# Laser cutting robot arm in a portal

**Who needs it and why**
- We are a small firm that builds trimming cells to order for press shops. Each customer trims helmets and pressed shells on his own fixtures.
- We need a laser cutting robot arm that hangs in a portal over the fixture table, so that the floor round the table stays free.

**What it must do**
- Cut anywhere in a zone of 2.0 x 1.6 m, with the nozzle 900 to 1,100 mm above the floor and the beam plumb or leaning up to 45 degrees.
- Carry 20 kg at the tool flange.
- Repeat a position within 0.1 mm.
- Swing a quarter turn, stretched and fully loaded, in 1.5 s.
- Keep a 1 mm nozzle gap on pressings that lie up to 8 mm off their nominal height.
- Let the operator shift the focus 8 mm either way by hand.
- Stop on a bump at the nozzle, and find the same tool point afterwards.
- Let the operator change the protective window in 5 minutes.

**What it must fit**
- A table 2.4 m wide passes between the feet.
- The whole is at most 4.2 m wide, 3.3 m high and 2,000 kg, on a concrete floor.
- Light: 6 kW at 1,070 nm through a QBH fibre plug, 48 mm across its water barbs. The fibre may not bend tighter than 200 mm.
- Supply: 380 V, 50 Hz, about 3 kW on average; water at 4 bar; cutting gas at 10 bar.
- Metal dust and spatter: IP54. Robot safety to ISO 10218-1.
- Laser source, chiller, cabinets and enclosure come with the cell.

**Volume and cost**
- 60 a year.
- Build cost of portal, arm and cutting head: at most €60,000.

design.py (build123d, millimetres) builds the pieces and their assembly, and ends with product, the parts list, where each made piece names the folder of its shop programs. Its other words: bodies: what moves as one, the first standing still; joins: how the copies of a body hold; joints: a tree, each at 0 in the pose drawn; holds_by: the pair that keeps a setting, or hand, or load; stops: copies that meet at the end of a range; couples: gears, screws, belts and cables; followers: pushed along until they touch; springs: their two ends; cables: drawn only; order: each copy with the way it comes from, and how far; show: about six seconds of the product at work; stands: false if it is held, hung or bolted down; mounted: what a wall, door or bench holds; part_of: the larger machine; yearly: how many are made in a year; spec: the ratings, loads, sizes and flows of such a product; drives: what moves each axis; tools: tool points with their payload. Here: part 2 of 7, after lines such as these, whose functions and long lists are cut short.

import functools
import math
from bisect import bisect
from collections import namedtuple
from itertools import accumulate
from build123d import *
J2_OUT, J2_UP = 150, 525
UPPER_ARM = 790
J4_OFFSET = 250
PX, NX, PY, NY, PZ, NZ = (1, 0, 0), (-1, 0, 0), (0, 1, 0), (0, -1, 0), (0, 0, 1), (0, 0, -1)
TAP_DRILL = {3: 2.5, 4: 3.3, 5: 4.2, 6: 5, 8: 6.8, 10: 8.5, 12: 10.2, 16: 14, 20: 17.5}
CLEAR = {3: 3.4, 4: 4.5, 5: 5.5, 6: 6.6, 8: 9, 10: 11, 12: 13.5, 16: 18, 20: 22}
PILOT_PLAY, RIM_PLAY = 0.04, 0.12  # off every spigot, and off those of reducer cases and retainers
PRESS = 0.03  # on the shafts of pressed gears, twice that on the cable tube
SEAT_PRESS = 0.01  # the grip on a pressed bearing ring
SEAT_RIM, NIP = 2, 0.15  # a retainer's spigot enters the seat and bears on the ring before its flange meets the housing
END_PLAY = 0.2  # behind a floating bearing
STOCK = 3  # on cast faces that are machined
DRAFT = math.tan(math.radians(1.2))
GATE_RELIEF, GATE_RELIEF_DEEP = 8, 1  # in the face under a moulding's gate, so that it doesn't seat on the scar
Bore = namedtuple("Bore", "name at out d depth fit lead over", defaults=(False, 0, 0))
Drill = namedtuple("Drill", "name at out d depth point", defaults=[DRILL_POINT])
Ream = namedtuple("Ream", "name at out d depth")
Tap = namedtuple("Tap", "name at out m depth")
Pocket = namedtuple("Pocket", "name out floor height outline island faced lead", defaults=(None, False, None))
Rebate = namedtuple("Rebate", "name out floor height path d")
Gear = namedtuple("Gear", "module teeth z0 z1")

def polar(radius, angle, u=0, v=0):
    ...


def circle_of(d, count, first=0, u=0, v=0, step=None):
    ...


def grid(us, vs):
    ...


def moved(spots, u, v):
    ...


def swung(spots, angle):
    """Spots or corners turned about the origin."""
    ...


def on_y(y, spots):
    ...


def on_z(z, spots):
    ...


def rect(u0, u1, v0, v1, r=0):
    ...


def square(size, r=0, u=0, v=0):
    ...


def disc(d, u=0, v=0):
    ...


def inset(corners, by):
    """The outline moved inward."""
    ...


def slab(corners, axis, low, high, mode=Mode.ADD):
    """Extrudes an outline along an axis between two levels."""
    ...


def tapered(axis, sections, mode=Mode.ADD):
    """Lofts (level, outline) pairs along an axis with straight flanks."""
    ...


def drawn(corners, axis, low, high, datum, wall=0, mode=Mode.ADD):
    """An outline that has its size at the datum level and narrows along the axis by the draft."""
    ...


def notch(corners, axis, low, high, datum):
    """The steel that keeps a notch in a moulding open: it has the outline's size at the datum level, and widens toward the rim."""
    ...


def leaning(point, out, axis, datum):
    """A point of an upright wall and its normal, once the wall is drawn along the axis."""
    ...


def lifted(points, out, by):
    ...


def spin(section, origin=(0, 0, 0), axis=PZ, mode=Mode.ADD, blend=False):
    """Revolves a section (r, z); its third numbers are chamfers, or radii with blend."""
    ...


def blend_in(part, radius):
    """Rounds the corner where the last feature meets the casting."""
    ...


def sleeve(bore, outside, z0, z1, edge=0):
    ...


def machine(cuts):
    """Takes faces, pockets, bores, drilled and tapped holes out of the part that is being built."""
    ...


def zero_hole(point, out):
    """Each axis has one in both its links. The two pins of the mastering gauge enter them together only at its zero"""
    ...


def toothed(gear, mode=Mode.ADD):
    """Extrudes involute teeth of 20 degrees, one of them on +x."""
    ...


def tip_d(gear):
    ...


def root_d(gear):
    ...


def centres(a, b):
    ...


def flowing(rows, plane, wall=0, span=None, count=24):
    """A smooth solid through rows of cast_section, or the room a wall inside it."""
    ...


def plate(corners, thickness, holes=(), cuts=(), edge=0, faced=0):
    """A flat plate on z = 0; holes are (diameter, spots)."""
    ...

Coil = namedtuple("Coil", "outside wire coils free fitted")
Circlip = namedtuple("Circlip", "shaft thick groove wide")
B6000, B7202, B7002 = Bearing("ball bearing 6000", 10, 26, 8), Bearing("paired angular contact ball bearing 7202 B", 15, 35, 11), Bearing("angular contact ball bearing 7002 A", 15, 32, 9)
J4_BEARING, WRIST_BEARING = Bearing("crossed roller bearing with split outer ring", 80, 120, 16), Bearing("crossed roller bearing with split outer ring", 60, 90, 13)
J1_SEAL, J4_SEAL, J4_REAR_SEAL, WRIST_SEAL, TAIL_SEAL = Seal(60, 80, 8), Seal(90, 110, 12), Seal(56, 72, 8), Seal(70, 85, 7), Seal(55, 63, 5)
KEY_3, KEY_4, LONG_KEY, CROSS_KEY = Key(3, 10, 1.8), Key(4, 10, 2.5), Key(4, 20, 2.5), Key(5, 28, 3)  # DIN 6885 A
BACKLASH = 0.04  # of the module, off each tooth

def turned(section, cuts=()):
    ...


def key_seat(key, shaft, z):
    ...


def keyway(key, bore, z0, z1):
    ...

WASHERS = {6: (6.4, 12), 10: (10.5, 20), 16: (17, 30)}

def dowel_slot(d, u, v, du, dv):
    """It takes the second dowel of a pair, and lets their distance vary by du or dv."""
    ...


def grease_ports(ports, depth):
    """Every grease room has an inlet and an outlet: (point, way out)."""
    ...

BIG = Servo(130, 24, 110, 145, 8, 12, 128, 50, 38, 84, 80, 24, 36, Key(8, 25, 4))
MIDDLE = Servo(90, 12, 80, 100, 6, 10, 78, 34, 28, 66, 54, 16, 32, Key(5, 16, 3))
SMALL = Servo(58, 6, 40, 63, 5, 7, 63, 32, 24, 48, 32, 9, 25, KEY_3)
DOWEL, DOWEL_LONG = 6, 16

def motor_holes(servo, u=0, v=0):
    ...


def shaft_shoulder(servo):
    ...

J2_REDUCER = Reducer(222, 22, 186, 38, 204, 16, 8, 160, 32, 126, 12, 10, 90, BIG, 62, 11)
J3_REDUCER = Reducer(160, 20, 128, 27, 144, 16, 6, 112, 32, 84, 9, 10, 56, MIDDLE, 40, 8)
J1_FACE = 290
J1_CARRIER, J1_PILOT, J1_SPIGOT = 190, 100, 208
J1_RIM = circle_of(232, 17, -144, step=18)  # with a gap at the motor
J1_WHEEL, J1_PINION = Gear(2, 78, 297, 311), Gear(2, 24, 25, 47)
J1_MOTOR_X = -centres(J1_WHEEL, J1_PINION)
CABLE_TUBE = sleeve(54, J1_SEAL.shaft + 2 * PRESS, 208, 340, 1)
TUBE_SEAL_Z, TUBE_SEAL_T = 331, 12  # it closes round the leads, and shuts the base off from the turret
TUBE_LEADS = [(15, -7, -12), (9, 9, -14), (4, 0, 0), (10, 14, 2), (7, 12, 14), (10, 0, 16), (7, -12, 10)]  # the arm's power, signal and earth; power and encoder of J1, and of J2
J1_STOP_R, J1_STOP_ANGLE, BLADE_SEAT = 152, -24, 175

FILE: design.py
def gear_blank(gear, bore, hub=None):
    """The turned section of a gear, with a hub (diameter, end) toward +z."""
    rim = [(bore / 2, gear.z0, 0.5), (tip_d(gear) / 2, gear.z0), (tip_d(gear) / 2, gear.z1)]
    return rim + ([(hub[0] / 2, gear.z1), (hub[0] / 2, hub[1], 0.3), (bore / 2, hub[1], 0.3)] if hub else [(bore / 2, gear.z1, 0.5)])


def spur_gear(gear, section, key=None, cuts=()):
    with BuildPart() as part:
        spin(section)
        spin(sleeve(root_d(gear) - 1, tip_d(gear) + 2, gear.z0, gear.z1), mode=Mode.SUBTRACT)
        add(toothed(gear, Mode.PRIVATE) - spin(sleeve(0, root_d(gear) - 1.5, gear.z0 - 1, gear.z1 + 1), mode=Mode.PRIVATE))
        if key:
            keyway(key, 2 * section[0][0], min(p[1] for p in section), max(p[1] for p in section))
        machine(cuts)
    return part.part


# The pinion slides onto the motor's key. A sunk screw and washer draw its hub against the shaft's shoulder, so that no pressing force meets the motor's bearings
J1_PINION_BORE, J1_PINION_HUB, J1_PINION_FROM, J1_WASHER_SEAT = BIG.shaft + PILOT_PLAY / 2, 38, shaft_shoulder(BIG), BIG.reach + 0.5
J1_WASHER, J1_WASHER_T = (8.4, 28), 4
J1_PINION_BLANK = [(J1_PINION_BORE / 2, J1_PINION_FROM, 0.3), (J1_PINION_HUB / 2, J1_PINION_FROM, 0.5), (J1_PINION_HUB / 2, J1_PINION.z0), (tip_d(J1_PINION) / 2, J1_PINION.z0), (tip_d(J1_PINION) / 2, J1_PINION.z1),
                   (J1_WASHER[1] / 2 + 0.2, J1_PINION.z1, 0.5), (J1_WASHER[1] / 2 + 0.2, J1_WASHER_SEAT), (J1_PINION_BORE / 2, J1_WASHER_SEAT, 0.3)]


def make_j1_pinion():
    return spur_gear(J1_PINION, J1_PINION_BLANK, BIG.key)


def make_j1_washer():
    return turned(sleeve(*J1_WASHER, 0, J1_WASHER_T))


def make_cable_tube():
    return turned(CABLE_TUBE)


def make_tube_seal():
    top = TUBE_SEAL_Z + TUBE_SEAL_T / 2
    return turned(sleeve(0, 2 * CABLE_TUBE[0][0] + SQUEEZE, top - TUBE_SEAL_T, top, 2), [Bore("lead", [(u, v, top)], PZ, d, TUBE_SEAL_T) for d, u, v in TUBE_LEADS])


# ---------------------------------------------------------------- turret and J2
FLOOR_TOP, MOTOR_FACE_END = 343, 22
J2_FACE, J2_MOTOR_FACE, TURRET_SEAM = -80, -18, 28
TURRET_PARTING = J2_FACE - STOCK
FLOOR = [(-12, -133, 20), (108, -133, 20), (166, TURRET_PARTING), (163, -45, 20), (134, 45, 60), (60, 132, 80), (-70, 132, 80), (-145, 86, 60), (-182, 78, 14), (-186, TURRET_PARTING)]
TOWER_BACK, TOWER_FRONT, TOWER_TOP = 38, 235, 608
TOWER = [(TOWER_BACK, 325, 4), (116, 325, 4), (TOWER_FRONT, 468, 30), (TOWER_FRONT, 576, 22), (203, TOWER_TOP, 22), (TOWER_BACK, TOWER_TOP, 6)]
TOWER_ROOM = [(TOWER_BACK + 12, 352, 8), (122, 352, 10), (223, 472, 18), (223, 571, 12), (198, 596, 12), (TOWER_BACK + 12, 596, 8)]
COVER_WALL, COVER_PLAY, LIP = 3, 0.3, 24  # the lip is milled, and so is the shoulder that the cover's rim bears on
LIP_END, LIP_STEP, LIP_CUTTER = TURRET_SEAM + LIP, COVER_WALL + LIP * DRAFT + COVER_PLAY, 16
SPONGE, SQUEEZE = 10, 2.5  # the width of the strips that seal the covers, and how far they are pressed
FACET = Vector(TOWER[2][1] - TOWER[1][1], 0, TOWER[1][0] - TOWER[2][0]).normalized()


def on_facet(z):
    return TOWER[1][0] - (z - TOWER[1][1]) * FACET.Z / FACET.X


LIP_FROM = 365
LIP_WAY = inset([(on_facet(LIP_FROM - 5), LIP_FROM - 5), *TOWER[2:5], (TOWER_BACK - LIP_CUTTER, TOWER_TOP)], LIP_STEP - LIP_CUTTER / 2)
BARREL = [(0, TURRET_PARTING), (112, TURRET_PARTING), (110.5, -50, 30), (78, 22), (0, 22)]
BUFFER_R, BUFFER_ANGLE, BUFFER_D, BUFFER_LONG = 132, 10, 36, 26
J2_RANGE = (-190, 70)
# Half a degree past each end of J2 the buffer meets a mild steel cup on a block of the turret. A crash folds the cup at about 42 kN:
# the 750 J of the stretched arm at full speed and load take 18 of its 27 mm. It is then changed
CUP_D, CUP_BORE, CUP_LONG, CUP_FLOOR, CUP_Y, CUP_AIM = 23, 18.5, 43, 3, -98, 7
CUP = [(CLEAR[5] / 2, 0), (CUP_D / 2, 0, 0.5), (CUP_D / 2, CUP_LONG, 0.5), (CUP_BORE / 2, CUP_LONG), (CUP_BORE / 2, CUP_FLOOR), (CLEAR[5] / 2, CUP_FLOOR)]
LUG_HALF, LUG_TOP, LUG_ROOT = 15, -109, -72
LUG_BACK = 30  # the block keeps its full width so far behind each cup


def cup_heading(end):
    """The way the buffer runs into the cup, halfway through the crash."""
    return BUFFER_ANGLE - end - math.copysign(90.5 + CUP_AIM, end)


def by_cup(end, spots):
    """Spots that are measured from the cup's seat, along its heading and across it."""
    buffer = polar(BUFFER_R, BUFFER_ANGLE - end - math.copysign(0.5, end), J2_OUT, J2_UP)
    return moved(swung(moved(spots, BUFFER_D / 2 + CUP_LONG, 0), cup_heading(end)), *buffer)


LUG_FACE = [(-STOCK, -LUG_HALF, 3), (-STOCK, LUG_HALF, 3)]
STOP_LUG = by_cup(J2_RANGE[0], [(LUG_BACK, -LUG_HALF, 10), *LUG_FACE]) + by_cup(J2_RANGE[1], [*LUG_FACE, (LUG_BACK, LUG_HALF, 10)])
CUP_SEATS = [(*on_y(CUP_Y, by_cup(end, [(0, 0)])), *on_y(0, [polar(-1, cup_heading(end))])) for end in J2_RANGE]
GUIDE_SCREWS = 82
# The guide of the dress conduit stands on a flat that looks out and to the rear, and leans its eye toward J2
PORT_FACE, GUIDE_FACE, GUIDE_SWING, GUIDE_LEAN = -130, -128, -16, -25
TURRET_GUIDE = Rot(0, 0, GUIDE_SWING) * Plane((-30, GUIDE_FACE, 320), x_dir=PX, z_dir=NY).location * Rot(0, 0, GUIDE_LEAN)
# The floor's outline once its flank is milled; the edges of its two milled faces are broken wide enough to follow the casting
FLOOR_RIM, FLOOR_EDGE = [(-11, PORT_FACE), (111.5, PORT_FACE), *FLOOR[2:-1], (-185.9, -79.8)], 1
STOP_CORE, STOP_SHANK, J1_STOP = 28, 40, (*polar(J1_STOP_R, J1_STOP_ANGLE), J1_FACE)
HOOD_SCREWS = [(-174, -70), (-172, 66), (-24, -86), (-62, 86)]
HOOD_LUGS = [Location((x, y, FLOOR_TOP), math.degrees(math.atan2(-y, max(J1_MOTOR_X - x, 0)))) for x, y in HOOD_SCREWS]
HOOD_GATE, SHOULDER_GATE = tuple((HOOD_LUGS[0] * Pos(9, 0, 0)).position), (TOWER_FRONT - COVER_WALL / 2, TURRET_SEAM, J2_UP)  # under the root of a lug, and on the rim
COVER_SCREW_Y = TURRET_SEAM + 14
COVER_SCREWS = [leaning((x, COVER_SCREW_Y, z), out, PY, TURRET_SEAM) for x, z, out in ((TOWER_FRONT, 515, PX), (on_facet(400), 400, tuple(FACET)), (110, TOWER_TOP, PZ))]
TURRET_PINS = [polar(116, 63), polar(132, -63)]
J2_AXIS = (J2_OUT, J2_UP)
J1_PORTS = [((16, PORT_FACE, 305), NY), ((-16, 132, 305), PY)]
BARREL_SLOPE, J2_PORT_Y = math.atan2(BARREL[2][0] - BARREL[3][0], BARREL[3][1] - BARREL[2][1]), -35
J2_PORT_R = BARREL[2][0] - (J2_PORT_Y - BARREL[2][1]) * math.tan(BARREL_SLOPE)
J2_PORTS = [((J2_OUT + u * J2_PORT_R, J2_PORT_Y, J2_UP + v * J2_PORT_R), (u * math.cos(BARREL_SLOPE), math.sin(BARREL_SLOPE), v * math.cos(BARREL_SLOPE))) for u, v in ((0, 1), (1, 0))]
TURRET_CUTS = [
    Pocket("J1 face", NZ, J1_FACE, STOCK + 8, rect(-262, 240, -170, 170, 40), faced=True),
    Bore("J1 pilot", [(0, 0, J1_FACE)], NZ, J1_SPIGOT, 5, True, 1),
    Bore("centre gear room", [(0, 0, J1_FACE + 5)], NZ, 176, 20),
    Bore("cable tube seat", [(0, 0, J1_FACE + 25)], NZ, J1_SEAL.shaft, 36, True, 1),
    Tap("J1 rim screws", on_z(J1_FACE, J1_RIM), NZ, 8, 18),
    Bore("stop pin seat", [J1_STOP], NZ, STOP_CORE, STOP_SHANK, True, 0.5),
    Drill("fixture holes", on_z(J1_FACE, TURRET_PINS), NZ, 8, FLOOR_TOP - J1_FACE + 7),
    Pocket("J1 motor face", PZ, FLOOR_TOP, 10, rect(-262, MOTOR_FACE_END, -200, 200, 32), faced=True),
    Bore("J1 motor pilot", [(J1_MOTOR_X, 0, FLOOR_TOP)], PZ, BIG.spigot, 5, True, 1),
    Bore("pinion room", [(J1_MOTOR_X, 0, FLOOR_TOP - 5)], PZ, tip_d(J1_PINION) + 6, 43.5),
    Tap("J1 motor screws", on_z(FLOOR_TOP, motor_holes(BIG, J1_MOTOR_X)), PZ, 8, 16),
    Tap("hood screws", on_z(FLOOR_TOP, HOOD_SCREWS), PZ, 5, 10),
    Bore("gate relief", [HOOD_GATE], PZ, GATE_RELIEF, GATE_RELIEF_DEEP),
    Pocket("port face", NY, PORT_FACE, STOCK + 1, rect(-150, 190, 250, 390, 40), faced=True),
    Rebate("guide face", NZ, FLOOR_TOP + 8, FLOOR_TOP - J1_FACE + 9, swung(grid((-180, 50), (GUIDE_FACE - 10,)), GUIDE_SWING), 20),
    *(Rebate("cup seat", NY, CUP_Y + CUP_D / 2 + 1, CUP_D + 2, by_cup(end, grid((-10,), (-LUG_HALF, LUG_HALF))), 20) for end in J2_RANGE),
    Bore("J2 face", on_y(J2_FACE, [J2_AXIS]), NY, J2_REDUCER.outside + 5, 0, over=STOCK + 1),
    Bore("J2 pilot", on_y(J2_FACE, [J2_AXIS]), NY, J2_REDUCER.spigot, 42, True, 1),
    Bore("J2 motor pilot", on_y(J2_FACE + 42, [J2_AXIS]), NY, BIG.spigot, 24, True),
    Tap("J2 case screws", on_y(J2_FACE, circle_of(J2_REDUCER.circle, J2_REDUCER.count, 0, *J2_AXIS)), NY, 8, 19),
    Pocket("J2 motor face", PY, J2_MOTOR_FACE, STOCK + 1, square(BIG.frame + 3, BIG.corner + 2, *J2_AXIS)),
    Tap("J2 motor screws", on_y(J2_MOTOR_FACE, motor_holes(BIG, *J2_AXIS)), PY, 8, 23),
    Rebate("cover lip", PY, TURRET_SEAM, LIP + 1, LIP_WAY, LIP_CUTTER),
    Rebate("gate relief", PY, TURRET_SEAM - GATE_RELIEF_DEEP, GATE_RELIEF_DEEP + 1, grid((TOWER_FRONT - COVER_WALL + GATE_RELIEF / 2,), (J2_UP - 1, J2_UP + 1)), GATE_RELIEF),
]


def j2_zero_hole(centre, radius, y, angle=101.25):
    """It lies between two screws of the reducer."""
    return zero_hole(*on_y(y, [polar(radius, angle, *centre)]), *on_y(0, [polar(1, angle)]))


TURRET_JIG = [*(Tap("cover screw", lifted([p], out, -COVER_WALL), out, 5, 12) for p, out in COVER_SCREWS), *(Tap("cup screw", [p], out, 5, 12) for p, out in CUP_SEATS), *grease_ports(J1_PORTS, 8),
              *(Drill("grease way", [p], out, TAP_DRILL[6], 60) for p, out in J1_PORTS), *grease_ports(J2_PORTS, 12), zero_hole((148.5, 0, 305), PX), j2_zero_hole(J2_AXIS, 111, -66),
              Tap("guide screws", [tuple((TURRET_GUIDE * Pos(p)).position) for p in circle_of(GUIDE_SCREWS, 2)], (*polar(1, GUIDE_SWING - 90), 0), 6, 14)]


@functools.cache
def turret_outside():
    low, high, slope = J1_FACE - 1.5, FLOOR_TOP + 1.5, 210 * DRAFT
    flank = [(-136, low - slope + 1.2), (TURRET_PARTING, low - slope), (137, low + 0.2), (137, high - 0.2), (TURRET_PARTING, high + slope), (-136, high + slope - 1.2)]
    with BuildPart() as turret:
        slab(FLOOR, PZ, low - 10, high + 10)
        slab(flank, PX, -200, 200, Mode.INTERSECT)
        with BuildPart() as tower:
            drawn(TOWER, PY, TURRET_PARTING, LIP_END, TURRET_SEAM)
            spin(BARREL, (J2_OUT, 0, J2_UP), PY, blend=True)
            blend_in(tower, 8)
        tapered(PY, [(y, inset(STOP_LUG, abs(y - TURRET_PARTING) * DRAFT)) for y in (LUG_TOP, TURRET_PARTING, LUG_ROOT)])
    return turret.part


@functools.cache
def turret_room():
    bore, pilot = J2_REDUCER.spigot / 2 - STOCK, BIG.spigot / 2 - STOCK
    with BuildPart() as room:
        tapered(PY, [(-66, inset(TOWER_ROOM, 6)), (-60, inset(TOWER_ROOM, 1)), (LIP_END + 1, inset(TOWER_ROOM, -1.5))])
        spin([(0, -70), (112, -70), (105, J2_MOTOR_FACE + STOCK, 6), (0, J2_MOTOR_FACE + STOCK)], (J2_OUT, 0, J2_UP), PY, Mode.SUBTRACT, True)
        spin([(0, -90), (bore, -90), (bore, J2_FACE + 42 - STOCK, 4), (pilot, J2_FACE + 42 - STOCK), (pilot, 0), (0, 0)], (J2_OUT, 0, J2_UP), PY, blend=True)
    return room.part


def make_turret():
    with BuildPart() as turret:
        add(turret_outside())
        add(turret_room(), mode=Mode.SUBTRACT)
        machine(TURRET_CUTS + TURRET_JIG)
        under, top = (turret.faces().filter_by(Plane.XY).filter_by_position(Axis.Z, z - 0.1, z + 0.1).sort_by(SortBy.AREA)[-1].outer_wire().edges() for z in (J1_FACE, FLOOR_TOP))
        chamfer([*under, *top.filter_by(lambda edge: abs(edge.center().Y) > 40 and edge.center().X < MOTOR_FACE_END - 1 or edge.center().X < J1_MOTOR_X)], FLOOR_EDGE)
    return turret.part


COVER_END, COVER_BACK, COVER_UNDER, COVER_CHAMFER, COVER_EDGE = 230, -48, 352, 40, 5
HOOD_BACK, HOOD_HALF, HOOD_TOP, HOOD_CHAMFER = -180, 76, 632, 28
COVER_SIDE = [(COVER_BACK, COVER_UNDER, 18), (on_facet(COVER_UNDER), COVER_UNDER, 18), *TOWER[2:5], (COVER_BACK, TOWER_TOP, 18)]
HOOD_FRONT, HOOD_DOOR = TOWER_BACK - 4, rect(COVER_BACK + 20, 60, FLOOR_TOP, TOWER_TOP - 18)  # the J2 leads pass the door
HARNESS_EXIT, HARNESS_HOLE = (14, 390), 36
HARNESS_NOTCH = rect(HARNESS_EXIT[0] - HARNESS_HOLE / 2 - 2, 60, FLOOR_TOP, HARNESS_EXIT[1] + HARNESS_HOLE / 2)
HARNESS_LEADS = [(15, -6, 0), (9, 9, -3), (4, 5, 9)]  # power, signal, earth


def hood_side(z):
    return HOOD_HALF - (z - FLOOR_TOP) * DRAFT


def beside_hood(near, far, mode):
    """The layer between two distances from the hood's side, as far forward as the tower."""
    low, high = FLOOR_TOP - 10, HOOD_TOP
    return slab([(hood_side(low) + near, low), (hood_side(low) + far, low), (hood_side(high) + far, high), (hood_side(high) + near, high)], PX, HOOD_BACK, TOWER_BACK + SPONGE, mode)


def shoulder_body(wall):
    """The faceted shape over the J2 motor, or the room a wall inside it."""
    toe = on_facet(COVER_UNDER)
    end = [(COVER_BACK + 12, COVER_UNDER + 48, 18), (toe + 10, COVER_UNDER + 48, 18), (TOWER_FRONT - COVER_CHAMFER, 462, 20), (TOWER_FRONT - COVER_CHAMFER, 560, 18), (176, TOWER_TOP - 26, 18), (COVER_BACK + 12, TOWER_TOP - 26, 18)]
    knee = COVER_END - COVER_CHAMFER - wall / 2
    flank = [(y, inset(COVER_SIDE, wall + (y - TURRET_SEAM) * DRAFT + turn)) for y, turn in ((TURRET_SEAM - wall, 0), (knee - 4, 0), (knee + 3, 2))]
    with BuildPart(mode=Mode.PRIVATE) as body:
        tapered(PY, [*flank, (COVER_END - wall, inset(end, 1 + wall / 2))])
        fillet(body.faces().sort_by(Axis.Y)[-1].edges(), COVER_EDGE - wall)
    return body.part


def shoulder_notches():
    """Round the hood, and round the foot of the tower."""
    beside = notch(rect(COVER_BACK - 20, TOWER_BACK, FLOOR_TOP, TOWER_TOP + 12), PY, TURRET_SEAM - 1, HOOD_HALF + 4, LIP_END) & beside_hood(-HOOD_HALF, 2, Mode.PRIVATE)
    return [beside, notch(rect(0, 160, FLOOR_TOP - 10, LIP_FROM), PY, TURRET_SEAM - 1, LIP_END + 3, LIP_END)]


def shoulder_moulding():
    with BuildPart() as cover:
        add(shoulder_body(0))
        add([shoulder_body(COVER_WALL), *shoulder_notches()], mode=Mode.SUBTRACT)
    return cover.part


SHOULDER_COVER_JIG = [Drill("screw hole", [p], out, CLEAR[5], COVER_WALL + 1) for p, out in COVER_SCREWS]


def make_shoulder_cover():
    with BuildPart() as cover:
        add(shoulder_moulding())
        machine(SHOULDER_COVER_JIG)
    return cover.part


def make_shoulder_seal():
    """Stuck inside the cover where it meets the hood, and under it where it meets the turret's floor and the end of the lip."""
    back, near, end = HOOD_DOOR[0][0], HOOD_HALF - SQUEEZE, LIP_END - SQUEEZE
    wide, under = SPONGE + SQUEEZE, FLOOR_TOP - SQUEEZE
    sill = [(back - SPONGE, near), (TOWER_BACK, near), (TOWER_BACK, end), (132, end), (124, end + wide), (TOWER_BACK + wide, end + wide), (TOWER_BACK + wide, near + wide), (back - SPONGE, near + wide)]
    with BuildPart() as seal:
        slab(sill, PZ, under, LIP_FROM)
        drawn(COVER_SIDE, PY, TURRET_SEAM, 100, TURRET_SEAM, mode=Mode.SUBTRACT)
        slab(rect(back - SPONGE, back, FLOOR_TOP, LIP_FROM), PY, near, HOOD_HALF + 1.5)
        slab([(118, FLOOR_TOP), (on_facet(FLOOR_TOP), FLOOR_TOP), (on_facet(LIP_FROM), LIP_FROM), (118, LIP_FROM)], PY, end, LIP_END + 3)
        slab(rect(MOTOR_FACE_END, 140, 0, 100), PZ, under, under + STOCK, Mode.SUBTRACT)
        slab(rect(MOTOR_FACE_END, 140, 0, LIP_END), PZ, under, FLOOR_TOP + STOCK, Mode.SUBTRACT)
        with BuildPart():
            drawn(COVER_SIDE, PY, LIP_END, 100, TURRET_SEAM, COVER_WALL)
            drawn(COVER_SIDE, PY, LIP_END, 100, TURRET_SEAM, COVER_WALL + SPONGE, Mode.SUBTRACT)
            beside_hood(-SQUEEZE, SPONGE - SQUEEZE, Mode.INTERSECT)
            slab(HOOD_DOOR, PY, LIP_END, 100, Mode.SUBTRACT)
    return seal.part


def hood_body(wall):
    """The shape over the J1 motor, or the room a wall inside it; it runs on past the hood's front."""
    c, front = HOOD_CHAMFER, HOOD_FRONT + 20 + 2 * wall
    plan = [(HOOD_BACK, c - HOOD_HALF, 16), (HOOD_BACK + c, -HOOD_HALF, 16), (front, -HOOD_HALF), (front, HOOD_HALF), (HOOD_BACK + c + 4, HOOD_HALF, 16), (HOOD_BACK, HOOD_HALF - c - 4, 16)]
    side = [(HOOD_BACK - 9, FLOOR_TOP - 20), (front + 9, FLOOR_TOP - 20), (front + 9, TOWER_TOP), (0, TOWER_TOP, 20), (-30, HOOD_TOP, 20), (HOOD_BACK + 22, HOOD_TOP, 20), (HOOD_BACK - 9, HOOD_TOP - 35)]
    with BuildPart(mode=Mode.PRIVATE) as body:
        drawn(plan, PZ, FLOOR_TOP - wall, HOOD_TOP + 1, FLOOR_TOP, wall)
        slab(inset(side, wall), PY, -100, 100, Mode.INTERSECT)
        fillet(body.edges(Select.NEW).filter_by(lambda edge: edge.center().X < HOOD_FRONT), COVER_EDGE - wall)
        if not wall:
            with Locations(*HOOD_LUGS):
                add(slab([(-9, -9, 9), (22, -9), (22, 9), (-9, 9, 9)], PZ, 0, COVER_WALL, Mode.PRIVATE))
    return body.part


def hood_notches():
    """The open front, the door, and a notch in the front corner by which the harness leaves, so that the hood slides off it."""
    sides = [notch(rect(back, front, *sorted((side * 50, side * 100))), PZ, low - 1, top, low) for ((back, low, _), _, (front, top, _), _), side in ((HARNESS_NOTCH, -1), (HOOD_DOOR, 1))]
    return [notch(rect(HOOD_FRONT, HOOD_FRONT + 40, -110, 110), PZ, FLOOR_TOP - 1, HOOD_TOP, TOWER_TOP), *sides]


def make_j1_hood():
    with BuildPart() as hood:
        add(hood_body(0))
        add([hood_body(COVER_WALL), *hood_notches()], mode=Mode.SUBTRACT)
        machine([Bore("screws", on_z(FLOOR_TOP, HOOD_SCREWS), NZ, CLEAR[5], COVER_WALL)])
    return hood.part


HARNESS_Y, GROMMET_TOP = -hood_side(HARNESS_EXIT[1]), HARNESS_NOTCH[2][1] + 4


def make_hood_grommet():
    """It stands on the turret's floor against the tower; the hood's notch slides into its groove."""
    outer, inner = HARNESS_Y - 3, HARNESS_Y + COVER_WALL + 6
    wall = [(by - hood_side(z), z) for by, z in ((0, FLOOR_TOP), (COVER_WALL, FLOOR_TOP), (COVER_WALL, TOWER_TOP), (0, TOWER_TOP))]
    with BuildPart() as grommet:
        slab(rect(HARNESS_NOTCH[0][0] - 4, TOWER_BACK, FLOOR_TOP, GROMMET_TOP), PY, outer, inner)
        slab(rect(MOTOR_FACE_END + 1, TOWER_BACK, FLOOR_TOP, FLOOR_TOP + 4), PY, outer, inner, Mode.SUBTRACT)
        with BuildPart(mode=Mode.SUBTRACT):
            slab(wall, PX, HOOD_BACK, HOOD_FRONT)
            add(hood_notches(), mode=Mode.SUBTRACT)
        machine([Bore("lead", on_y(outer, moved([spot], *HARNESS_EXIT)), NY, d, inner - outer) for d, *spot in HARNESS_LEADS])
    return grommet.part


def make_hood_seal():
    """Stuck inside the hood's front edge, whose lean it follows, it is pressed against the back of the tower."""
    roof, corner, thick, lap = TOWER_TOP - COVER_WALL, COVER_EDGE - COVER_WALL, 6, 8
    foot, top = hood_side(GROMMET_TOP) - COVER_WALL, hood_side(roof) - COVER_WALL
    nose = lambda y: (TOWER_BACK + (y - TURRET_SEAM) * DRAFT + SQUEEZE, y)
    with BuildPart() as seal:
        slab([(-foot, GROMMET_TOP), (-top, roof, corner), (top, roof, corner), (top, roof - thick), (thick - top, roof - thick), (thick - foot, GROMMET_TOP)], PX, 0, TOWER_BACK + SPONGE)
        slab([(0, -HOOD_HALF), nose(-HOOD_HALF), nose(HOOD_HALF), (0, HOOD_HALF)], PZ, FLOOR_TOP, TOWER_TOP, Mode.INTERSECT)
        add(Pos(-lap, 0, 0) * hood_notches()[0], mode=Mode.INTERSECT)
    return seal.part


# The dress conduit is laid into the open guide in a slit bush, and a strap clamps both. Over all of J2's range the 1000 between the two guides bow outward:
# they pass 25 or more outside the harness at the shoulder cap, and bend no tighter than 115
GUIDE_EYE, GUIDE_WIDE, GUIDE_FOOT, GUIDE_LEG, STRAP_T, DRESS_D = 46, 24, 8, 8, 4, 38
GUIDE_HALF, GUIDE_END, TURRET_REACH = GUIDE_EYE / 2 + GUIDE_LEG, GUIDE_SCREWS / 2 + 8, 205
STRAP, STRAP_SCREWS = rect(-GUIDE_HALF - 2, GUIDE_HALF + 2, -GUIDE_WIDE / 2, GUIDE_WIDE / 2, 3), grid((GUIDE_LEG / 2 - GUIDE_HALF, GUIDE_HALF - GUIDE_LEG / 2), (0,))


def guide_top(reach):
    return reach + GUIDE_EYE / 2 - 0.6


def guide_outline(reach):
    side = [(GUIDE_END, 0), (GUIDE_END, GUIDE_FOOT, 1), (GUIDE_HALF, GUIDE_FOOT, 5), (GUIDE_HALF, guide_top(reach))]
    return side + [(-c[0], *c[1:]) for c in reversed(side)]


def guide_cuts(reach):
    r = GUIDE_EYE / 2
    return [*(Pocket("eye", out, -out[1] / 2, GUIDE_WIDE, rect(-r, r, reach - r, reach + 2 * r + 1, r), lead=(out[1] * GUIDE_WIDE / 2, 1.5)) for out in (PY, NY)),
            Drill("screw holes", on_z(0, grid((-GUIDE_SCREWS / 2, GUIDE_SCREWS / 2), (0,))), NZ, CLEAR[6], GUIDE_FOOT + 1)]


def guide_jig(reach):
    return [Tap("strap screws", on_z(guide_top(reach), STRAP_SCREWS), PZ, 4, 10)]


def make_guide_strap():
    return plate(STRAP, STRAP_T, [(CLEAR[4], STRAP_SCREWS)])


def hose_guide(reach):
    """It stands on z = 0; the hose runs along y."""
    with BuildPart() as guide:
        slab(guide_outline(reach), PY, -GUIDE_WIDE / 2, GUIDE_WIDE / 2)
        machine(guide_cuts(reach) + guide_jig(reach))
    return guide.part


def make_turret_guide():
    return hose_guide(TURRET_REACH)


def make_hose_bush():
    """Its mouths flare, so that the conduit bends over no edge."""
    bore, seat, half = DRESS_D / 2, GUIDE_EYE / 2, GUIDE_WIDE / 2
    end = [(seat, half), (seat + 5, half), (seat + 5, half + 12, 1), (bore + 4, half + 12, 2), (bore, half, 40)]
    with BuildPart() as bush:
        spin(end + [(r, -z, *radius) for r, z, *radius in reversed(end)], blend=True)
    return bush.part


# ---------------------------------------------------------------- upper arm
ARM_PARTING, ARM_OUTER = -168, -205
J3_FACE = -108
ARM_WALL = 14
#            x, z from, to, fullest, outward, inward, fullness
ARM_ROWS = [(30, -96, 96, 0, -30, 52, 4.5, 4.5), (140, -90, 90, 0, -31, 44, 4.5, 4.5), (300, -77, 77, 0, -32, 36, 4.5, 4.5), (520, -67, 67, 0, -32, 31, 4.5, 4.5),
            (680, -66, 66, 0, -31, 27, 4.5, 4.5), (770, -70, 70, 0, -30, 26, 4.5, 4.5)]
ARM_PLANE = Plane((0, ARM_PARTING, 0), x_dir=PX, z_dir=PY)
Hub = namedtuple("Hub", "x d faced face reducer mouth screws")
SHOULDER_HUB = Hub(0, 214, 330, J2_FACE - J2_REDUCER.output, J2_REDUCER, 160, circle_of(186, 6, 30))
ELBOW_HUB = Hub(UPPER_ARM, 164, 170, J3_FACE - J3_REDUCER.output, J3_REDUCER, 112, circle_of(136, 6, 30))
HUB_FLOOR = 18
ARM_GUIDE, ARM_REACH = 580, 40
DRESS_EYE = ARM_OUTER - ARM_REACH
BUFFER_AT, STOP_BOSS = polar(BUFFER_R, BUFFER_ANGLE), 56
CORE_HOLE, CORE_HOLE_D, CORE_HOLE_FACE = (190, 12), 26, -126
EQUIPMENT_HOLE, EQUIPMENT_BOSS = (150, -120, -28), 20

ARM_EARTH = (-30, SHOULDER_HUB.face - HUB_FLOOR + 1, 0)
ARM_CUTS = [
    *(cut for hub in (SHOULDER_HUB, ELBOW_HUB) for cut in (
        Pocket("cap face", NY, ARM_OUTER, STOCK + 1, disc(hub.d + 110, hub.x), faced=True),
        Tap("cap screws", on_y(ARM_OUTER, [(hub.x + u, v) for u, v in hub.screws]), NY, 5, 10),
        Bore("reducer screw seats", on_y(hub.face - HUB_FLOOR, circle_of(hub.reducer.out_circle, hub.reducer.out_count, 0, hub.x)), NY, WASHERS[10][1] + 2, 1, over=2),
        Pocket("reducer face", PY, hub.face, STOCK + 1, disc(hub.faced, hub.x), faced=True),
        Bore("reducer pilot", [(hub.x, hub.face, 0)], PY, hub.reducer.pilot, 5, True, 1),
        Drill("reducer screw holes", on_y(hub.face, circle_of(hub.reducer.out_circle, hub.reducer.out_count, 0, hub.x)), PY, CLEAR[10], HUB_FLOOR + 1))),
    Pocket("guide pad", NY, ARM_OUTER, STOCK + 1, rect(ARM_GUIDE - 90, ARM_GUIDE + 60, -90, 90, 35), faced=True),
    Tap("guide screws", on_y(ARM_OUTER, grid((ARM_GUIDE,), (-GUIDE_SCREWS / 2, GUIDE_SCREWS / 2))), NY, 6, 18),
    Pocket("earth seat", NY, ARM_EARTH[1], 4, rect(ARM_EARTH[0] - 9, ARM_EARTH[0] + 9, -9, 26, 8)),
    Tap("earth screw", [ARM_EARTH], NY, 6, HUB_FLOOR - 3),
    Bore("core hole", on_y(CORE_HOLE_FACE, [CORE_HOLE]), PY, CORE_HOLE_D, 16, over=2),
    Tap("equipment hole", [EQUIPMENT_HOLE], PY, 6, 8),
    Bore("stop pin seat", on_y(SHOULDER_HUB.face, [BUFFER_AT]), PY, STOP_CORE, STOP_SHANK, True, 0.5),
]
ARM_JIG = [j2_zero_hole((0, 0), 105.5, -130), zero_hole((UPPER_ARM, -150, -81), NZ)]
ARM_FIXTURE = [Drill("fixture holes", on_y(hub.face, grid((hub.x,), (-16, 16))), PY, 8, HUB_FLOOR + 2) for hub in (SHOULDER_HUB, ELBOW_HUB)]


def boss(d, top, root, r=3):
    """A drafted boss about y."""
    return [(0, top), (d / 2, top, r), (d / 2 + 2 * DRAFT * abs(root - top), root), (0, root)]


@functools.cache
def arm_outside():
    with BuildPart() as arm:
        add(flowing(ARM_ROWS, ARM_PLANE))
        for hub in (SHOULDER_HUB, ELBOW_HUB):
            r, inner, outer = hub.d / 2, hub.face + STOCK, ARM_OUTER - STOCK
            spin([(0, inner), (r - 2, inner, 5), (r, ARM_PARTING), (r - 1.5, outer, 7), (0, outer)], (hub.x, 0, 0), PY, blend=True)
            if hub is SHOULDER_HUB:
                blend_in(arm, 10)
        spin(boss(STOP_BOSS, SHOULDER_HUB.face + STOCK, -140), *on_y(0, [BUFFER_AT]), PY, blend=True)
        spin(boss(EQUIPMENT_BOSS, 0, -10, 2), EQUIPMENT_HOLE, PY, blend=True)
        pad = rect(ARM_GUIDE - 18, ARM_GUIDE + 18, -GUIDE_END - 1, GUIDE_END + 1, 10)
        tapered(PY, [(ARM_OUTER - STOCK, pad), (-190, inset(pad, -3))])
        blend_in(arm, 4)
    return arm.part


@functools.cache
def arm_room():
    with BuildPart() as room:
        add(flowing(ARM_ROWS, ARM_PLANE, ARM_WALL, (50, 755)))
        for hub in (SHOULDER_HUB, ELBOW_HUB):
            r, floor, lip = hub.d / 2 - 13, hub.face - HUB_FLOOR - 1, ARM_OUTER + 15
            spin([(0, floor), (r, floor, 6), (r, lip, 6), (hub.mouth / 2, lip), (hub.mouth / 2, ARM_OUTER - 10), (0, ARM_OUTER - 10)], (hub.x, 0, 0), PY, blend=True)
        spin(boss(STOP_BOSS - 6, SHOULDER_HUB.face - STOP_SHANK - 5, -130), *on_y(0, [BUFFER_AT]), PY, Mode.SUBTRACT, True)
    return room.part


def make_upper_arm():
    with BuildPart() as arm:
        add(arm_outside())
        add(arm_room(), mode=Mode.SUBTRACT)
        machine(ARM_CUTS + ARM_FIXTURE + ARM_JIG)
    return arm.part


def make_hose_guide():
    return hose_guide(ARM_REACH)


def make_core_plug():
    return turned(sleeve(0, CORE_HOLE_D, -10, 0, 1))


CAP_RIM, SHOULDER_CAP_HIGH, ELBOW_CAP_HIGH = 5, 8, 22
CAP_SKIRT = 10  # it stiffens the cap and leads it into the hub's mouth


def hub_cap(hub, high):
    r, mouth = hub.d / 2 - 6, hub.mouth / 2
    skirt = [(mouth - 3 - COVER_WALL, 0), (mouth - 3 - COVER_WALL, -CAP_SKIRT), (mouth - 3, -CAP_SKIRT, 1), (mouth - 3, 0)]
    with BuildPart() as cap:
        spin([*skirt, (r, 0), (r, CAP_RIM, 2), (mouth + 3, CAP_RIM, 3), (mouth - 12, high, 14), (HARNESS_HOLE / 2, high), (HARNESS_HOLE / 2, high - COVER_WALL), (mouth - 14, high - COVER_WALL, 11)], blend=True)
        machine([Bore("screws", on_z(CAP_RIM, hub.screws), PZ, CLEAR[5], CAP_RIM)])
    return cap.part


def make_shoulder_cap():
    return hub_cap(SHOULDER_HUB, SHOULDER_CAP_HIGH)


def make_elbow_cap():
    return hub_cap(ELBOW_HUB, ELBOW_CAP_HIGH)


BUFFER_BORE = 27  # the sleeve is stretched on
STOP_SECTION = sleeve(6, STOP_CORE + PRESS, -STOP_SHANK, BUFFER_LONG, 1)  # pressed to the bottom of its seat; the air leaves by its bore


def make_stop_pin():
    return turned(STOP_SECTION)


def make_crush_cup():
    return turned(CUP)


def make_buffer():
    return turned(sleeve(BUFFER_BORE, BUFFER_D, 0, BUFFER_LONG - 1, 1))


# ---------------------------------------------------------------- elbow, J3 and J4
J4_X = -J4_OFFSET
J3_RANGE = (-50, 240)
ELBOW_PARTING, WEB_BACK, J3_MOTOR_FACE = -72, -130, J3_FACE + J3_REDUCER.gap
LID_FACE, LID_T, GEAR_FLOOR, J4_FACE = 190, 12, 245, 286
J4_RIM = J4_FACE + SEAT_RIM - NIP
# The last two wheels are split. Springs turn each narrow half against its wheel, so that the pinion is held on both flanks with 47 N m at the forearm, of which 44 may be used
HALF_T, HALF_PLAY, FLANK_GAP = 8, 0.1, 0.01
SCISSOR_SPRING, SCISSOR_PIN, SCISSOR_PIN_LONG, SPRING_ROOM = Coil(6, 1.2, 7, 22, 18), 6, 14, 6.3
MOTOR_PINION, J4_WHEEL = Gear(1, 20, 0, 12.5), Gear(1, 74, 0, 11)
FIRST_PINION, SECOND_PINION, J4_GEAR = Gear(1, 17, 203, 222), Gear(1.5, 17, 220, 243), Gear(1.5, 85, 221, 235)
SECOND_WHEEL = J4_WHEEL._replace(z0=204, z1=SECOND_PINION.z0 - HALF_T - HALF_PLAY)
SECOND_X = J4_X + centres(J4_GEAR, SECOND_PINION)
FIRST_X = SECOND_X + centres(J4_WHEEL, FIRST_PINION)
J4_MOTOR_X = FIRST_X + centres(J4_WHEEL, MOTOR_PINION)
FIRST_WHEEL_Z, WHEEL_BORE = FIRST_PINION.z0 - J4_WHEEL.z1, 12
# A cored box joins the J3 hub to the gearbox
WEB, WEB_WALL = [(-100, 22, 8), (98, 22, 8), (-58, 262, 16), (-238, 262, 14), (-238, 196, 14), (-172, 196, 12)], 9
WEB_ROOM = [(-96, 40, 10), (74, 40, 10), (-63, 251, 10), (-227, 251, 6), (-227, 207, 6), (-164, 207, 20)]
WEB_CORE_HOLES, WEB_CORE_HOLE, J3_ROOM = grid((-92, -16), (124,)), 38, J3_REDUCER.outside + 7
SOCKET_SEAT, SOCKET_PLATE_T = 241, 4
SOCKET_PLATE_SCREWS = grid((-86, -52), (-43, 43))
GEARBOX_SIDE = [(-336, LID_FACE + 2, 4), (-40, LID_FACE + 2, 4), (-40, SOCKET_SEAT + STOCK, 4), (-100, SOCKET_SEAT + STOCK, 3), (-104, 262, 10), (-158, 262, 8), (-168, J4_FACE + 7, 6), (-336, J4_FACE + 7, 14)]
GEARBOX_FLANK = 54
GEARBOX_PLAN = [(-350, -84), (-20, -84), (-20, GEARBOX_FLANK), (-160, GEARBOX_FLANK, 20), (-200, 83, 30), (-308, 83, 30), (-350, 36)]
GEAR_ROOM = [(-320, -69, 62), (-205, -69, 40), (-175, -44, 30), (-100, -42, 30), (-64, -20, 12), (-64, 20, 12), (-100, 42, 30), (-175, 42, 30), (-205, 69, 40), (-320, 69, 62)]
GEAR_ROOM_SIDE = [(-330, 170), (-56, 170), (-56, 230), (-106, 230, 4), (-114, GEAR_FLOOR - STOCK + 4, 4), (-330, GEAR_FLOOR - STOCK + 4)]
LID = [(-333, -80, 48), (-205, -80, 30), (-172, -55, 20), (-44, -53, 12), (-44, 52, 12), (-162, 52, 20), (-201, 80, 30), (-333, 80, 48)]
LID_SCREWS = [(-312, -58), (-312, 58), (-250, -74.5), (-250, 74.5), (-176, -50.5), (-170, 49), (-118, -47.5), (-118, 47), (-54, -43), (-54, 43)]
LID_DOWELS = [(-326.5, 0), (-52, 0)]  # the second in a slot
J4_RETAINER_SCREWS = circle_of(136, 8, 22.5)
J4_SCREWS = circle_of(69, 12)
FOREARM_ROOT, PASSAGE = 304, 50
ELBOW_COVER_RIM, ELBOW_COVER_END, ELBOW_COVER_EDGE = J3_FACE + 2, 92, 10
ELBOW_COVER_BACK, ELBOW_COVER_FRONT, ELBOW_COVER_UNDER = -174, 118, 250
ELBOW_COVER = [(-158, -52, 18), (62, -102, 26), (ELBOW_COVER_FRONT, -46, 30), (ELBOW_COVER_FRONT, 54, 30), (60, 100, 26), (10, 100, 5), (10, ELBOW_COVER_UNDER, 14), (ELBOW_COVER_BACK, ELBOW_COVER_UNDER, 14),
               (ELBOW_COVER_BACK, 112, 14), (-120, 92, 5), (-158, 8, 20)]
CASING_BACK = ELBOW_PARTING - 10
CHIN_ANGLE = math.degrees(math.atan2(ELBOW_COVER[3][0] - ELBOW_COVER[4][0], ELBOW_COVER[4][1] - ELBOW_COVER[3][1]))
# A lug behind the cover's front and one behind its chin: which way the wall looks, how far out it stands, and where along it the screw is
COVER_LUGS = [(0, ELBOW_COVER_FRONT, 12), (CHIN_ANGLE, swung(ELBOW_COVER, -CHIN_ANGLE)[3][0], -24)]
FRONT_SCREWS = [leaning(*on_y(-90, swung([(wall, along)], angle)), *on_y(0, [polar(1, angle)]), PY, 0) for angle, wall, along in COVER_LUGS]
SIDE_SCREW, LIFTING_HOLE = (J4_MOTOR_X - 45, 226), (J4_X - 42, 83, 256)
SIDE_BOSS, SIDE_BOSS_DEEP = 18, 19  # in the gear room, so that the side screw's hole stays blind to the grease
LUG_SUNK, VENT = COVER_WALL + ELBOW_PARTING * DRAFT, 8


def by_lugs(spots):
    """Spots that are measured from the middle of each lug's face."""
    return [swung(moved(spots, wall - LUG_SUNK, along), angle) for angle, wall, along in COVER_LUGS]


ELBOW_PINS, VENTS = circle_of(136, 2, -45, J4_X, 0, 90), [(-140, -25), (-8, 200)]
J3_PORTS = [((0, J3_MOTOR_FACE, z), PY) for z in (-56, 56)]
J4_PORTS = [((J4_X - 15, 83, 228), PY), ((J4_X - 15, -84, 228), NY)]
ELBOW_CUTS = [
    Bore("J3 face", [(0, J3_FACE, 0)], NY, J3_ROOM, 0, over=J3_FACE - WEB_BACK + 1),
    Bore("J3 pilot", [(0, J3_FACE, 0)], NY, J3_REDUCER.spigot, 29, True, 1),
    Bore("J3 motor pilot", [(0, J3_FACE + 29, 0)], NY, MIDDLE.spigot, 15, True),
    Tap("J3 case screws", on_y(J3_FACE, circle_of(J3_REDUCER.circle, J3_REDUCER.count)), NY, 6, 16),
    Drill("vents", on_y(CASING_BACK, VENTS), NY, VENT, ELBOW_PARTING - CASING_BACK + 1),
    *(Rebate("cover lug", NY, ELBOW_PARTING + 1, 42, path, 20) for path in by_lugs(grid((10,), (-24, 24)))),
    Pocket("J3 motor face", PY, J3_MOTOR_FACE, STOCK + 1, disc(250), faced=True),
    Tap("J3 motor screws", on_y(J3_MOTOR_FACE, motor_holes(MIDDLE)), PY, 6, 14),
    *grease_ports(J3_PORTS, 13), *grease_ports(J4_PORTS, 18), Tap("lifting hole", [LIFTING_HOLE], PY, 8, 16),
    Pocket("J4 face", PZ, J4_RIM, STOCK + 4, rect(-410, -135, -125, 125, 40), faced=True),
    Pocket("socket seat", PZ, SOCKET_SEAT, 8, rect(-99, -25, ELBOW_PARTING + 0.5, 70, 6)),
    Tap("socket plate screws", on_z(SOCKET_SEAT, SOCKET_PLATE_SCREWS), PZ, 6, 14),
    Bore("J4 bearing seat", [(J4_X, 0, J4_RIM)], PZ, J4_BEARING.outside, J4_BEARING.width + SEAT_RIM - NIP, True, 0.5),
    Bore("gear hub room", [(J4_X, 0, J4_FACE - J4_BEARING.width)], PZ, 106, 26),
    Tap("retainer screws", on_z(J4_RIM, [(J4_X + u, v) for u, v in J4_RETAINER_SCREWS]), PZ, 5, 11),
    Drill("fixture holes", on_z(J4_RIM, ELBOW_PINS), PZ, 6, J4_RIM - GEAR_FLOOR + 1),
    *(Pocket("lid face", NZ, LID_FACE, STOCK + 1, outline, faced=True) for outline in (rect(-450, -174, -160, 160, 32), rect(-260, 60, -64, 160, 32))),
    Bore("bearing seats", on_z(GEAR_FLOOR + 1, [(FIRST_X, 0), (SECOND_X, 0)]), NZ, B6000.outside - SEAT_PRESS, B6000.width - 1, True, 0.5, 3),
    Bore("bearing reliefs", on_z(GEAR_FLOOR + B6000.width, [(FIRST_X, 0), (SECOND_X, 0)]), NZ, 20, 1.5),
    Tap("lid screws", on_z(LID_FACE, LID_SCREWS), NZ, 5, 13),
    Ream("lid dowels", on_z(LID_FACE, LID_DOWELS), NZ, DOWEL, DOWEL_LONG / 2),
]
ELBOW_JIG = [*(Tap("cover screw", lifted([p], out, -COVER_WALL), out, 5, 12) for p, out in FRONT_SCREWS), Tap("cover screw", on_y(GEARBOX_FLANK, [SIDE_SCREW]), PY, 5, 11),
             zero_hole((0, -96, -82), NZ), zero_hole((-334.5, 0, 272), NX)]


@functools.cache
def elbow_outside():
    with BuildPart() as elbow:
        tapered(PY, [(-84, inset(GEARBOX_SIDE, 3)), (-81, inset(GEARBOX_SIDE, 0.3)), (ELBOW_PARTING, GEARBOX_SIDE), (84, inset(GEARBOX_SIDE, 156 * DRAFT / 1.2))])
        slab(GEARBOX_PLAN, PZ, 170, 300, Mode.INTERSECT)
        tapered(PY, [(WEB_BACK, inset(WEB, 5)), (WEB_BACK + 4, inset(WEB, 1.2)), (ELBOW_PARTING, WEB)])
        spin([(0, WEB_BACK - 1), (J3_ROOM / 2 - STOCK + 0.5, WEB_BACK - 1), (J3_ROOM / 2 - STOCK, J3_FACE - STOCK), (0, J3_FACE - STOCK)], axis=PY, mode=Mode.SUBTRACT)
        tapered(PY, [(CASING_BACK, inset(ELBOW_COVER, COVER_WALL + 0.3)), (ELBOW_PARTING, inset(ELBOW_COVER, COVER_WALL))])
        spin([(0, J3_FACE - STOCK), (81.5, J3_FACE - STOCK, 2), (82.5, ELBOW_PARTING), (66, ELBOW_PARTING), (63, J3_MOTOR_FACE + STOCK, 2), (0, J3_MOTOR_FACE + STOCK)], axis=PY, blend=True)
        for lug in by_lugs(rect(-52, STOCK, -13, 13, 4)):
            tapered(PY, [(J3_FACE + 2, inset(lug, 1)), (ELBOW_PARTING, lug)])
        slab(inset(LID, 0.5), PZ, LID_FACE - STOCK, LID_FACE + 8)
    return elbow.part


def web_room():
    with BuildPart(mode=Mode.PRIVATE) as room:
        slab(WEB_ROOM, PY, WEB_BACK + WEB_WALL, CASING_BACK - 2)
        spin(sleeve(0, J3_ROOM + 2 * WEB_WALL, WEB_BACK, 0), axis=PY, mode=Mode.SUBTRACT)
        for x, z in WEB_CORE_HOLES:
            spin(sleeve(0, WEB_CORE_HOLE, CASING_BACK - 3, ELBOW_PARTING + 1), (x, 0, z), PY)
    return room.part


@functools.cache
def elbow_rooms():
    with BuildPart() as room:
        slab(GEAR_ROOM, PZ, 170, 260)
        slab(GEAR_ROOM_SIDE, PY, -90, 90, Mode.INTERSECT)
        x, z = SIDE_SCREW
        slab(rect(x - SIDE_BOSS / 2, x + SIDE_BOSS / 2, GEARBOX_FLANK - SIDE_BOSS_DEEP, GEARBOX_FLANK, 4), PZ, z - SIDE_BOSS / 2, J4_FACE, Mode.SUBTRACT)
        spin(sleeve(0, 106 - 2 * STOCK, 230, J4_FACE + 20), (J4_X, 0, 0))
        bore, pilot, floor = J3_REDUCER.spigot / 2 - STOCK, MIDDLE.spigot / 2 - STOCK, J3_FACE + 29 - STOCK
        spin([(0, -120), (bore, -120), (bore, floor, 4), (pilot, floor), (pilot, -60), (0, -60)], axis=PY, blend=True)
        add(web_room())
    return room.part


def make_elbow():
    with BuildPart() as elbow:
        add(elbow_outside())
        add(elbow_rooms(), mode=Mode.SUBTRACT)
        machine(ELBOW_CUTS + ELBOW_JIG)
    return elbow.part


LID_BACK = LID_FACE - LID_T
HOLDER_T, HOLDER_END, HOLDER_HALF, HOLDER_SUNK = 12, LID_BACK - 36, 58, 12
HOLDER_FACE = ELBOW_COVER_BACK - 4
HOLDER_SCREWS = grid((HOLDER_FACE + HOLDER_T / 2,), (-30, 36))
LID_CUTS = [
    Bore("bearing seats", on_z(LID_FACE, [(FIRST_X, 0), (SECOND_X, 0)]), PZ, B6000.outside, B6000.width + END_PLAY, True, 0.5),
    Bore("bearing reliefs", on_z(LID_FACE - B6000.width - END_PLAY, [(FIRST_X, 0), (SECOND_X, 0)]), PZ, 20, 1),
    Bore("motor pilot", [(J4_MOTOR_X, 0, LID_FACE)], PZ, SMALL.spigot, LID_T + 0.5, True),
    Bore("shaft hole", [(J4_X, 0, LID_FACE)], PZ, J4_REAR_SEAL.shaft + 3, LID_T + 0.5),
    Drill("screw holes", on_z(LID_BACK, LID_SCREWS), NZ, CLEAR[5], LID_T + 1),
    Ream("dowel hole", on_z(LID_BACK, LID_DOWELS[:1]), NZ, DOWEL, LID_T + 0.5),
    Pocket("dowel slot", PZ, LID_FACE - DOWEL_LONG / 2 - 1, DOWEL_LONG, dowel_slot(DOWEL, *LID_DOWELS[1], 1, 0)),
    Tap("holder screws", on_z(LID_BACK, HOLDER_SCREWS), NZ, 4, 7.5),
    Bore("seal seat", [(J4_X, 0, LID_BACK)], NZ, J4_REAR_SEAL.outside, J4_REAR_SEAL.width, True, 0.5),
    Tap("motor screws", on_z(LID_BACK, motor_holes(SMALL, J4_MOTOR_X)), NZ, 5, LID_T + 2),
]


def make_gear_lid():
    with BuildPart() as lid:
        slab(LID, PZ, LID_BACK, LID_FACE)
        machine(LID_CUTS)
    return lid.part


MOTOR_PINION_BLANK = gear_blank(MOTOR_PINION, SMALL.shaft + PILOT_PLAY / 2)
J4_WHEEL_BLANK = gear_blank(J4_WHEEL, WHEEL_BORE)


def make_motor_pinion():
    return spur_gear(MOTOR_PINION, MOTOR_PINION_BLANK, KEY_3)


def make_j4_wheel():
    return spur_gear(J4_WHEEL, J4_WHEEL_BLANK, KEY_4)


def pinion_shaft(gear):
    """Its bearings can't pass the neighbouring wheels, and meet it only in the gearbox, where no anvil backs them: the journals slide in, and retaining compound holds the rings"""
    journal, seat, tip = (B6000.bore - PILOT_PLAY / 2) / 2, (WHEEL_BORE + PRESS) / 2, tip_d(gear) / 2
    return [(0, LID_FACE - B6000.width), (journal, LID_FACE - B6000.width, 0.5), (journal, LID_FACE), (seat, LID_FACE, 0.3), (seat, gear.z0), (tip, gear.z0), (tip, gear.z1), (7, gear.z1), (7, GEAR_FLOOR), (journal, GEAR_FLOOR),
            (journal, GEAR_FLOOR + B6000.width, 0.5), (0, GEAR_FLOOR + B6000.width)]


FIRST_KEY_Z, SECOND_KEY_Z = FIRST_WHEEL_Z + 5.5, SECOND_WHEEL.z0 + 6.5
FIRST_SHAFT_CUTS, SECOND_SHAFT_CUTS = [key_seat(KEY_4, WHEEL_BORE, FIRST_KEY_Z)], [key_seat(KEY_4, WHEEL_BORE, SECOND_KEY_Z)]


def make_first_pinion_shaft():
    return spur_gear(FIRST_PINION, pinion_shaft(FIRST_PINION), cuts=FIRST_SHAFT_CUTS)


def make_second_pinion_shaft():
    return spur_gear(SECOND_PINION, pinion_shaft(SECOND_PINION), cuts=SECOND_SHAFT_CUTS)


J4_BEARING_Z = J4_FACE - J4_BEARING.width
# hub: what the half turns on; radius and count: of its springs; setting: where its setting hole lies
Split = namedtuple("Split", "gear hub radius count setting")
SECOND_SPLIT, J4_SPLIT = Split(SECOND_WHEEL, 20, 23, 4, polar(16, 45)), Split(J4_GEAR, 90, 54, 8, polar(56, 20))
GEAR_CLIP, GEAR_CLIP_Z = Circlip(J4_SPLIT.hub, 3, 86.5, 8.2), J4_GEAR.z1 + HALF_T + HALF_PLAY
CLIP_GROOVE = (GEAR_CLIP.groove, GEAR_CLIP_Z, GEAR_CLIP_Z + GEAR_CLIP.thick + 0.15)


def spring_turns(split):
    return [Rot(0, 0, 360 * k / split.count) for k in range(split.count)]


def round_split(split, u, v, z):
    """A point beside the first spring, and its like at the others."""
    return [tuple(round(c, 6) for c in (turn * Pos(split.radius + u, v, z)).position) for turn in spring_turns(split)]


def lash(gear):
    """How far a wheel turns from the middle of its play until a flank bears."""
    return math.degrees((BACKLASH * gear.module - FLANK_GAP) / (gear.module * gear.teeth / 2))


SPRING_START = (SCISSOR_PIN - SCISSOR_SPRING.fitted) / 2
PIN_WOUND = SPRING_START - SCISSOR_PIN / 2
PIN_SLACK = PIN_WOUND - (SCISSOR_SPRING.free - SCISSOR_SPRING.fitted) - 0.5


def winding(split):
    """How far the wheel turns on its half, from where its pins drop in behind the free springs."""
    arm = math.hypot(split.radius, PIN_WOUND)
    return math.degrees(math.asin(PIN_WOUND / arm) - math.asin(PIN_SLACK / arm))


def setting_hole(split, z, out, deep):
    """Once the wheel is turned to wind the springs, a pin through both holds them until the pinion is in."""
    return Drill("setting hole", on_z(z, [split.setting]), out, SCISSOR_PIN, deep + 1)


def wheel_cuts(split):
    gear = split.gear
    return [Drill("spring pin holes", round_split(split, 0, PIN_WOUND, gear.z0), NZ, SCISSOR_PIN, gear.z1 - gear.z0 + 1), setting_hole(split, gear.z0, NZ, gear.z1 - gear.z0)]


def half_gear(split):
    return split.gear._replace(z0=split.gear.z1, z1=split.gear.z1 + HALF_T)


def half_blank(split):
    return gear_blank(half_gear(split), split.hub + PILOT_PLAY)


def half_cuts(split):
    """Each spring lies in a pocket, between the pocket's end and a pin of the wheel. The pocket takes the free spring and the pin's whole swing."""
    face, wide = split.gear.z1, SCISSOR_SPRING.outside / 2 + 0.5
    inmost = swung([(split.radius, PIN_WOUND)], -winding(split))[0][0]
    pocket = rect(inmost - wide, split.radius + wide + 0.7, PIN_SLACK - wide, SPRING_START + SCISSOR_SPRING.fitted, 1.5)
    return [*(Pocket("spring pocket", NZ, face + SPRING_ROOM, SPRING_ROOM + 1, swung(pocket, 360 * k / split.count)) for k in range(split.count)), setting_hole(split, face, NZ, HALF_T)]


def make_wheel_half(split):
    return spur_gear(half_gear(split), half_blank(split), cuts=half_cuts(split))


def make_second_wheel_half():
    return make_wheel_half(SECOND_SPLIT)


def make_j4_gear_half():
    return make_wheel_half(J4_SPLIT)
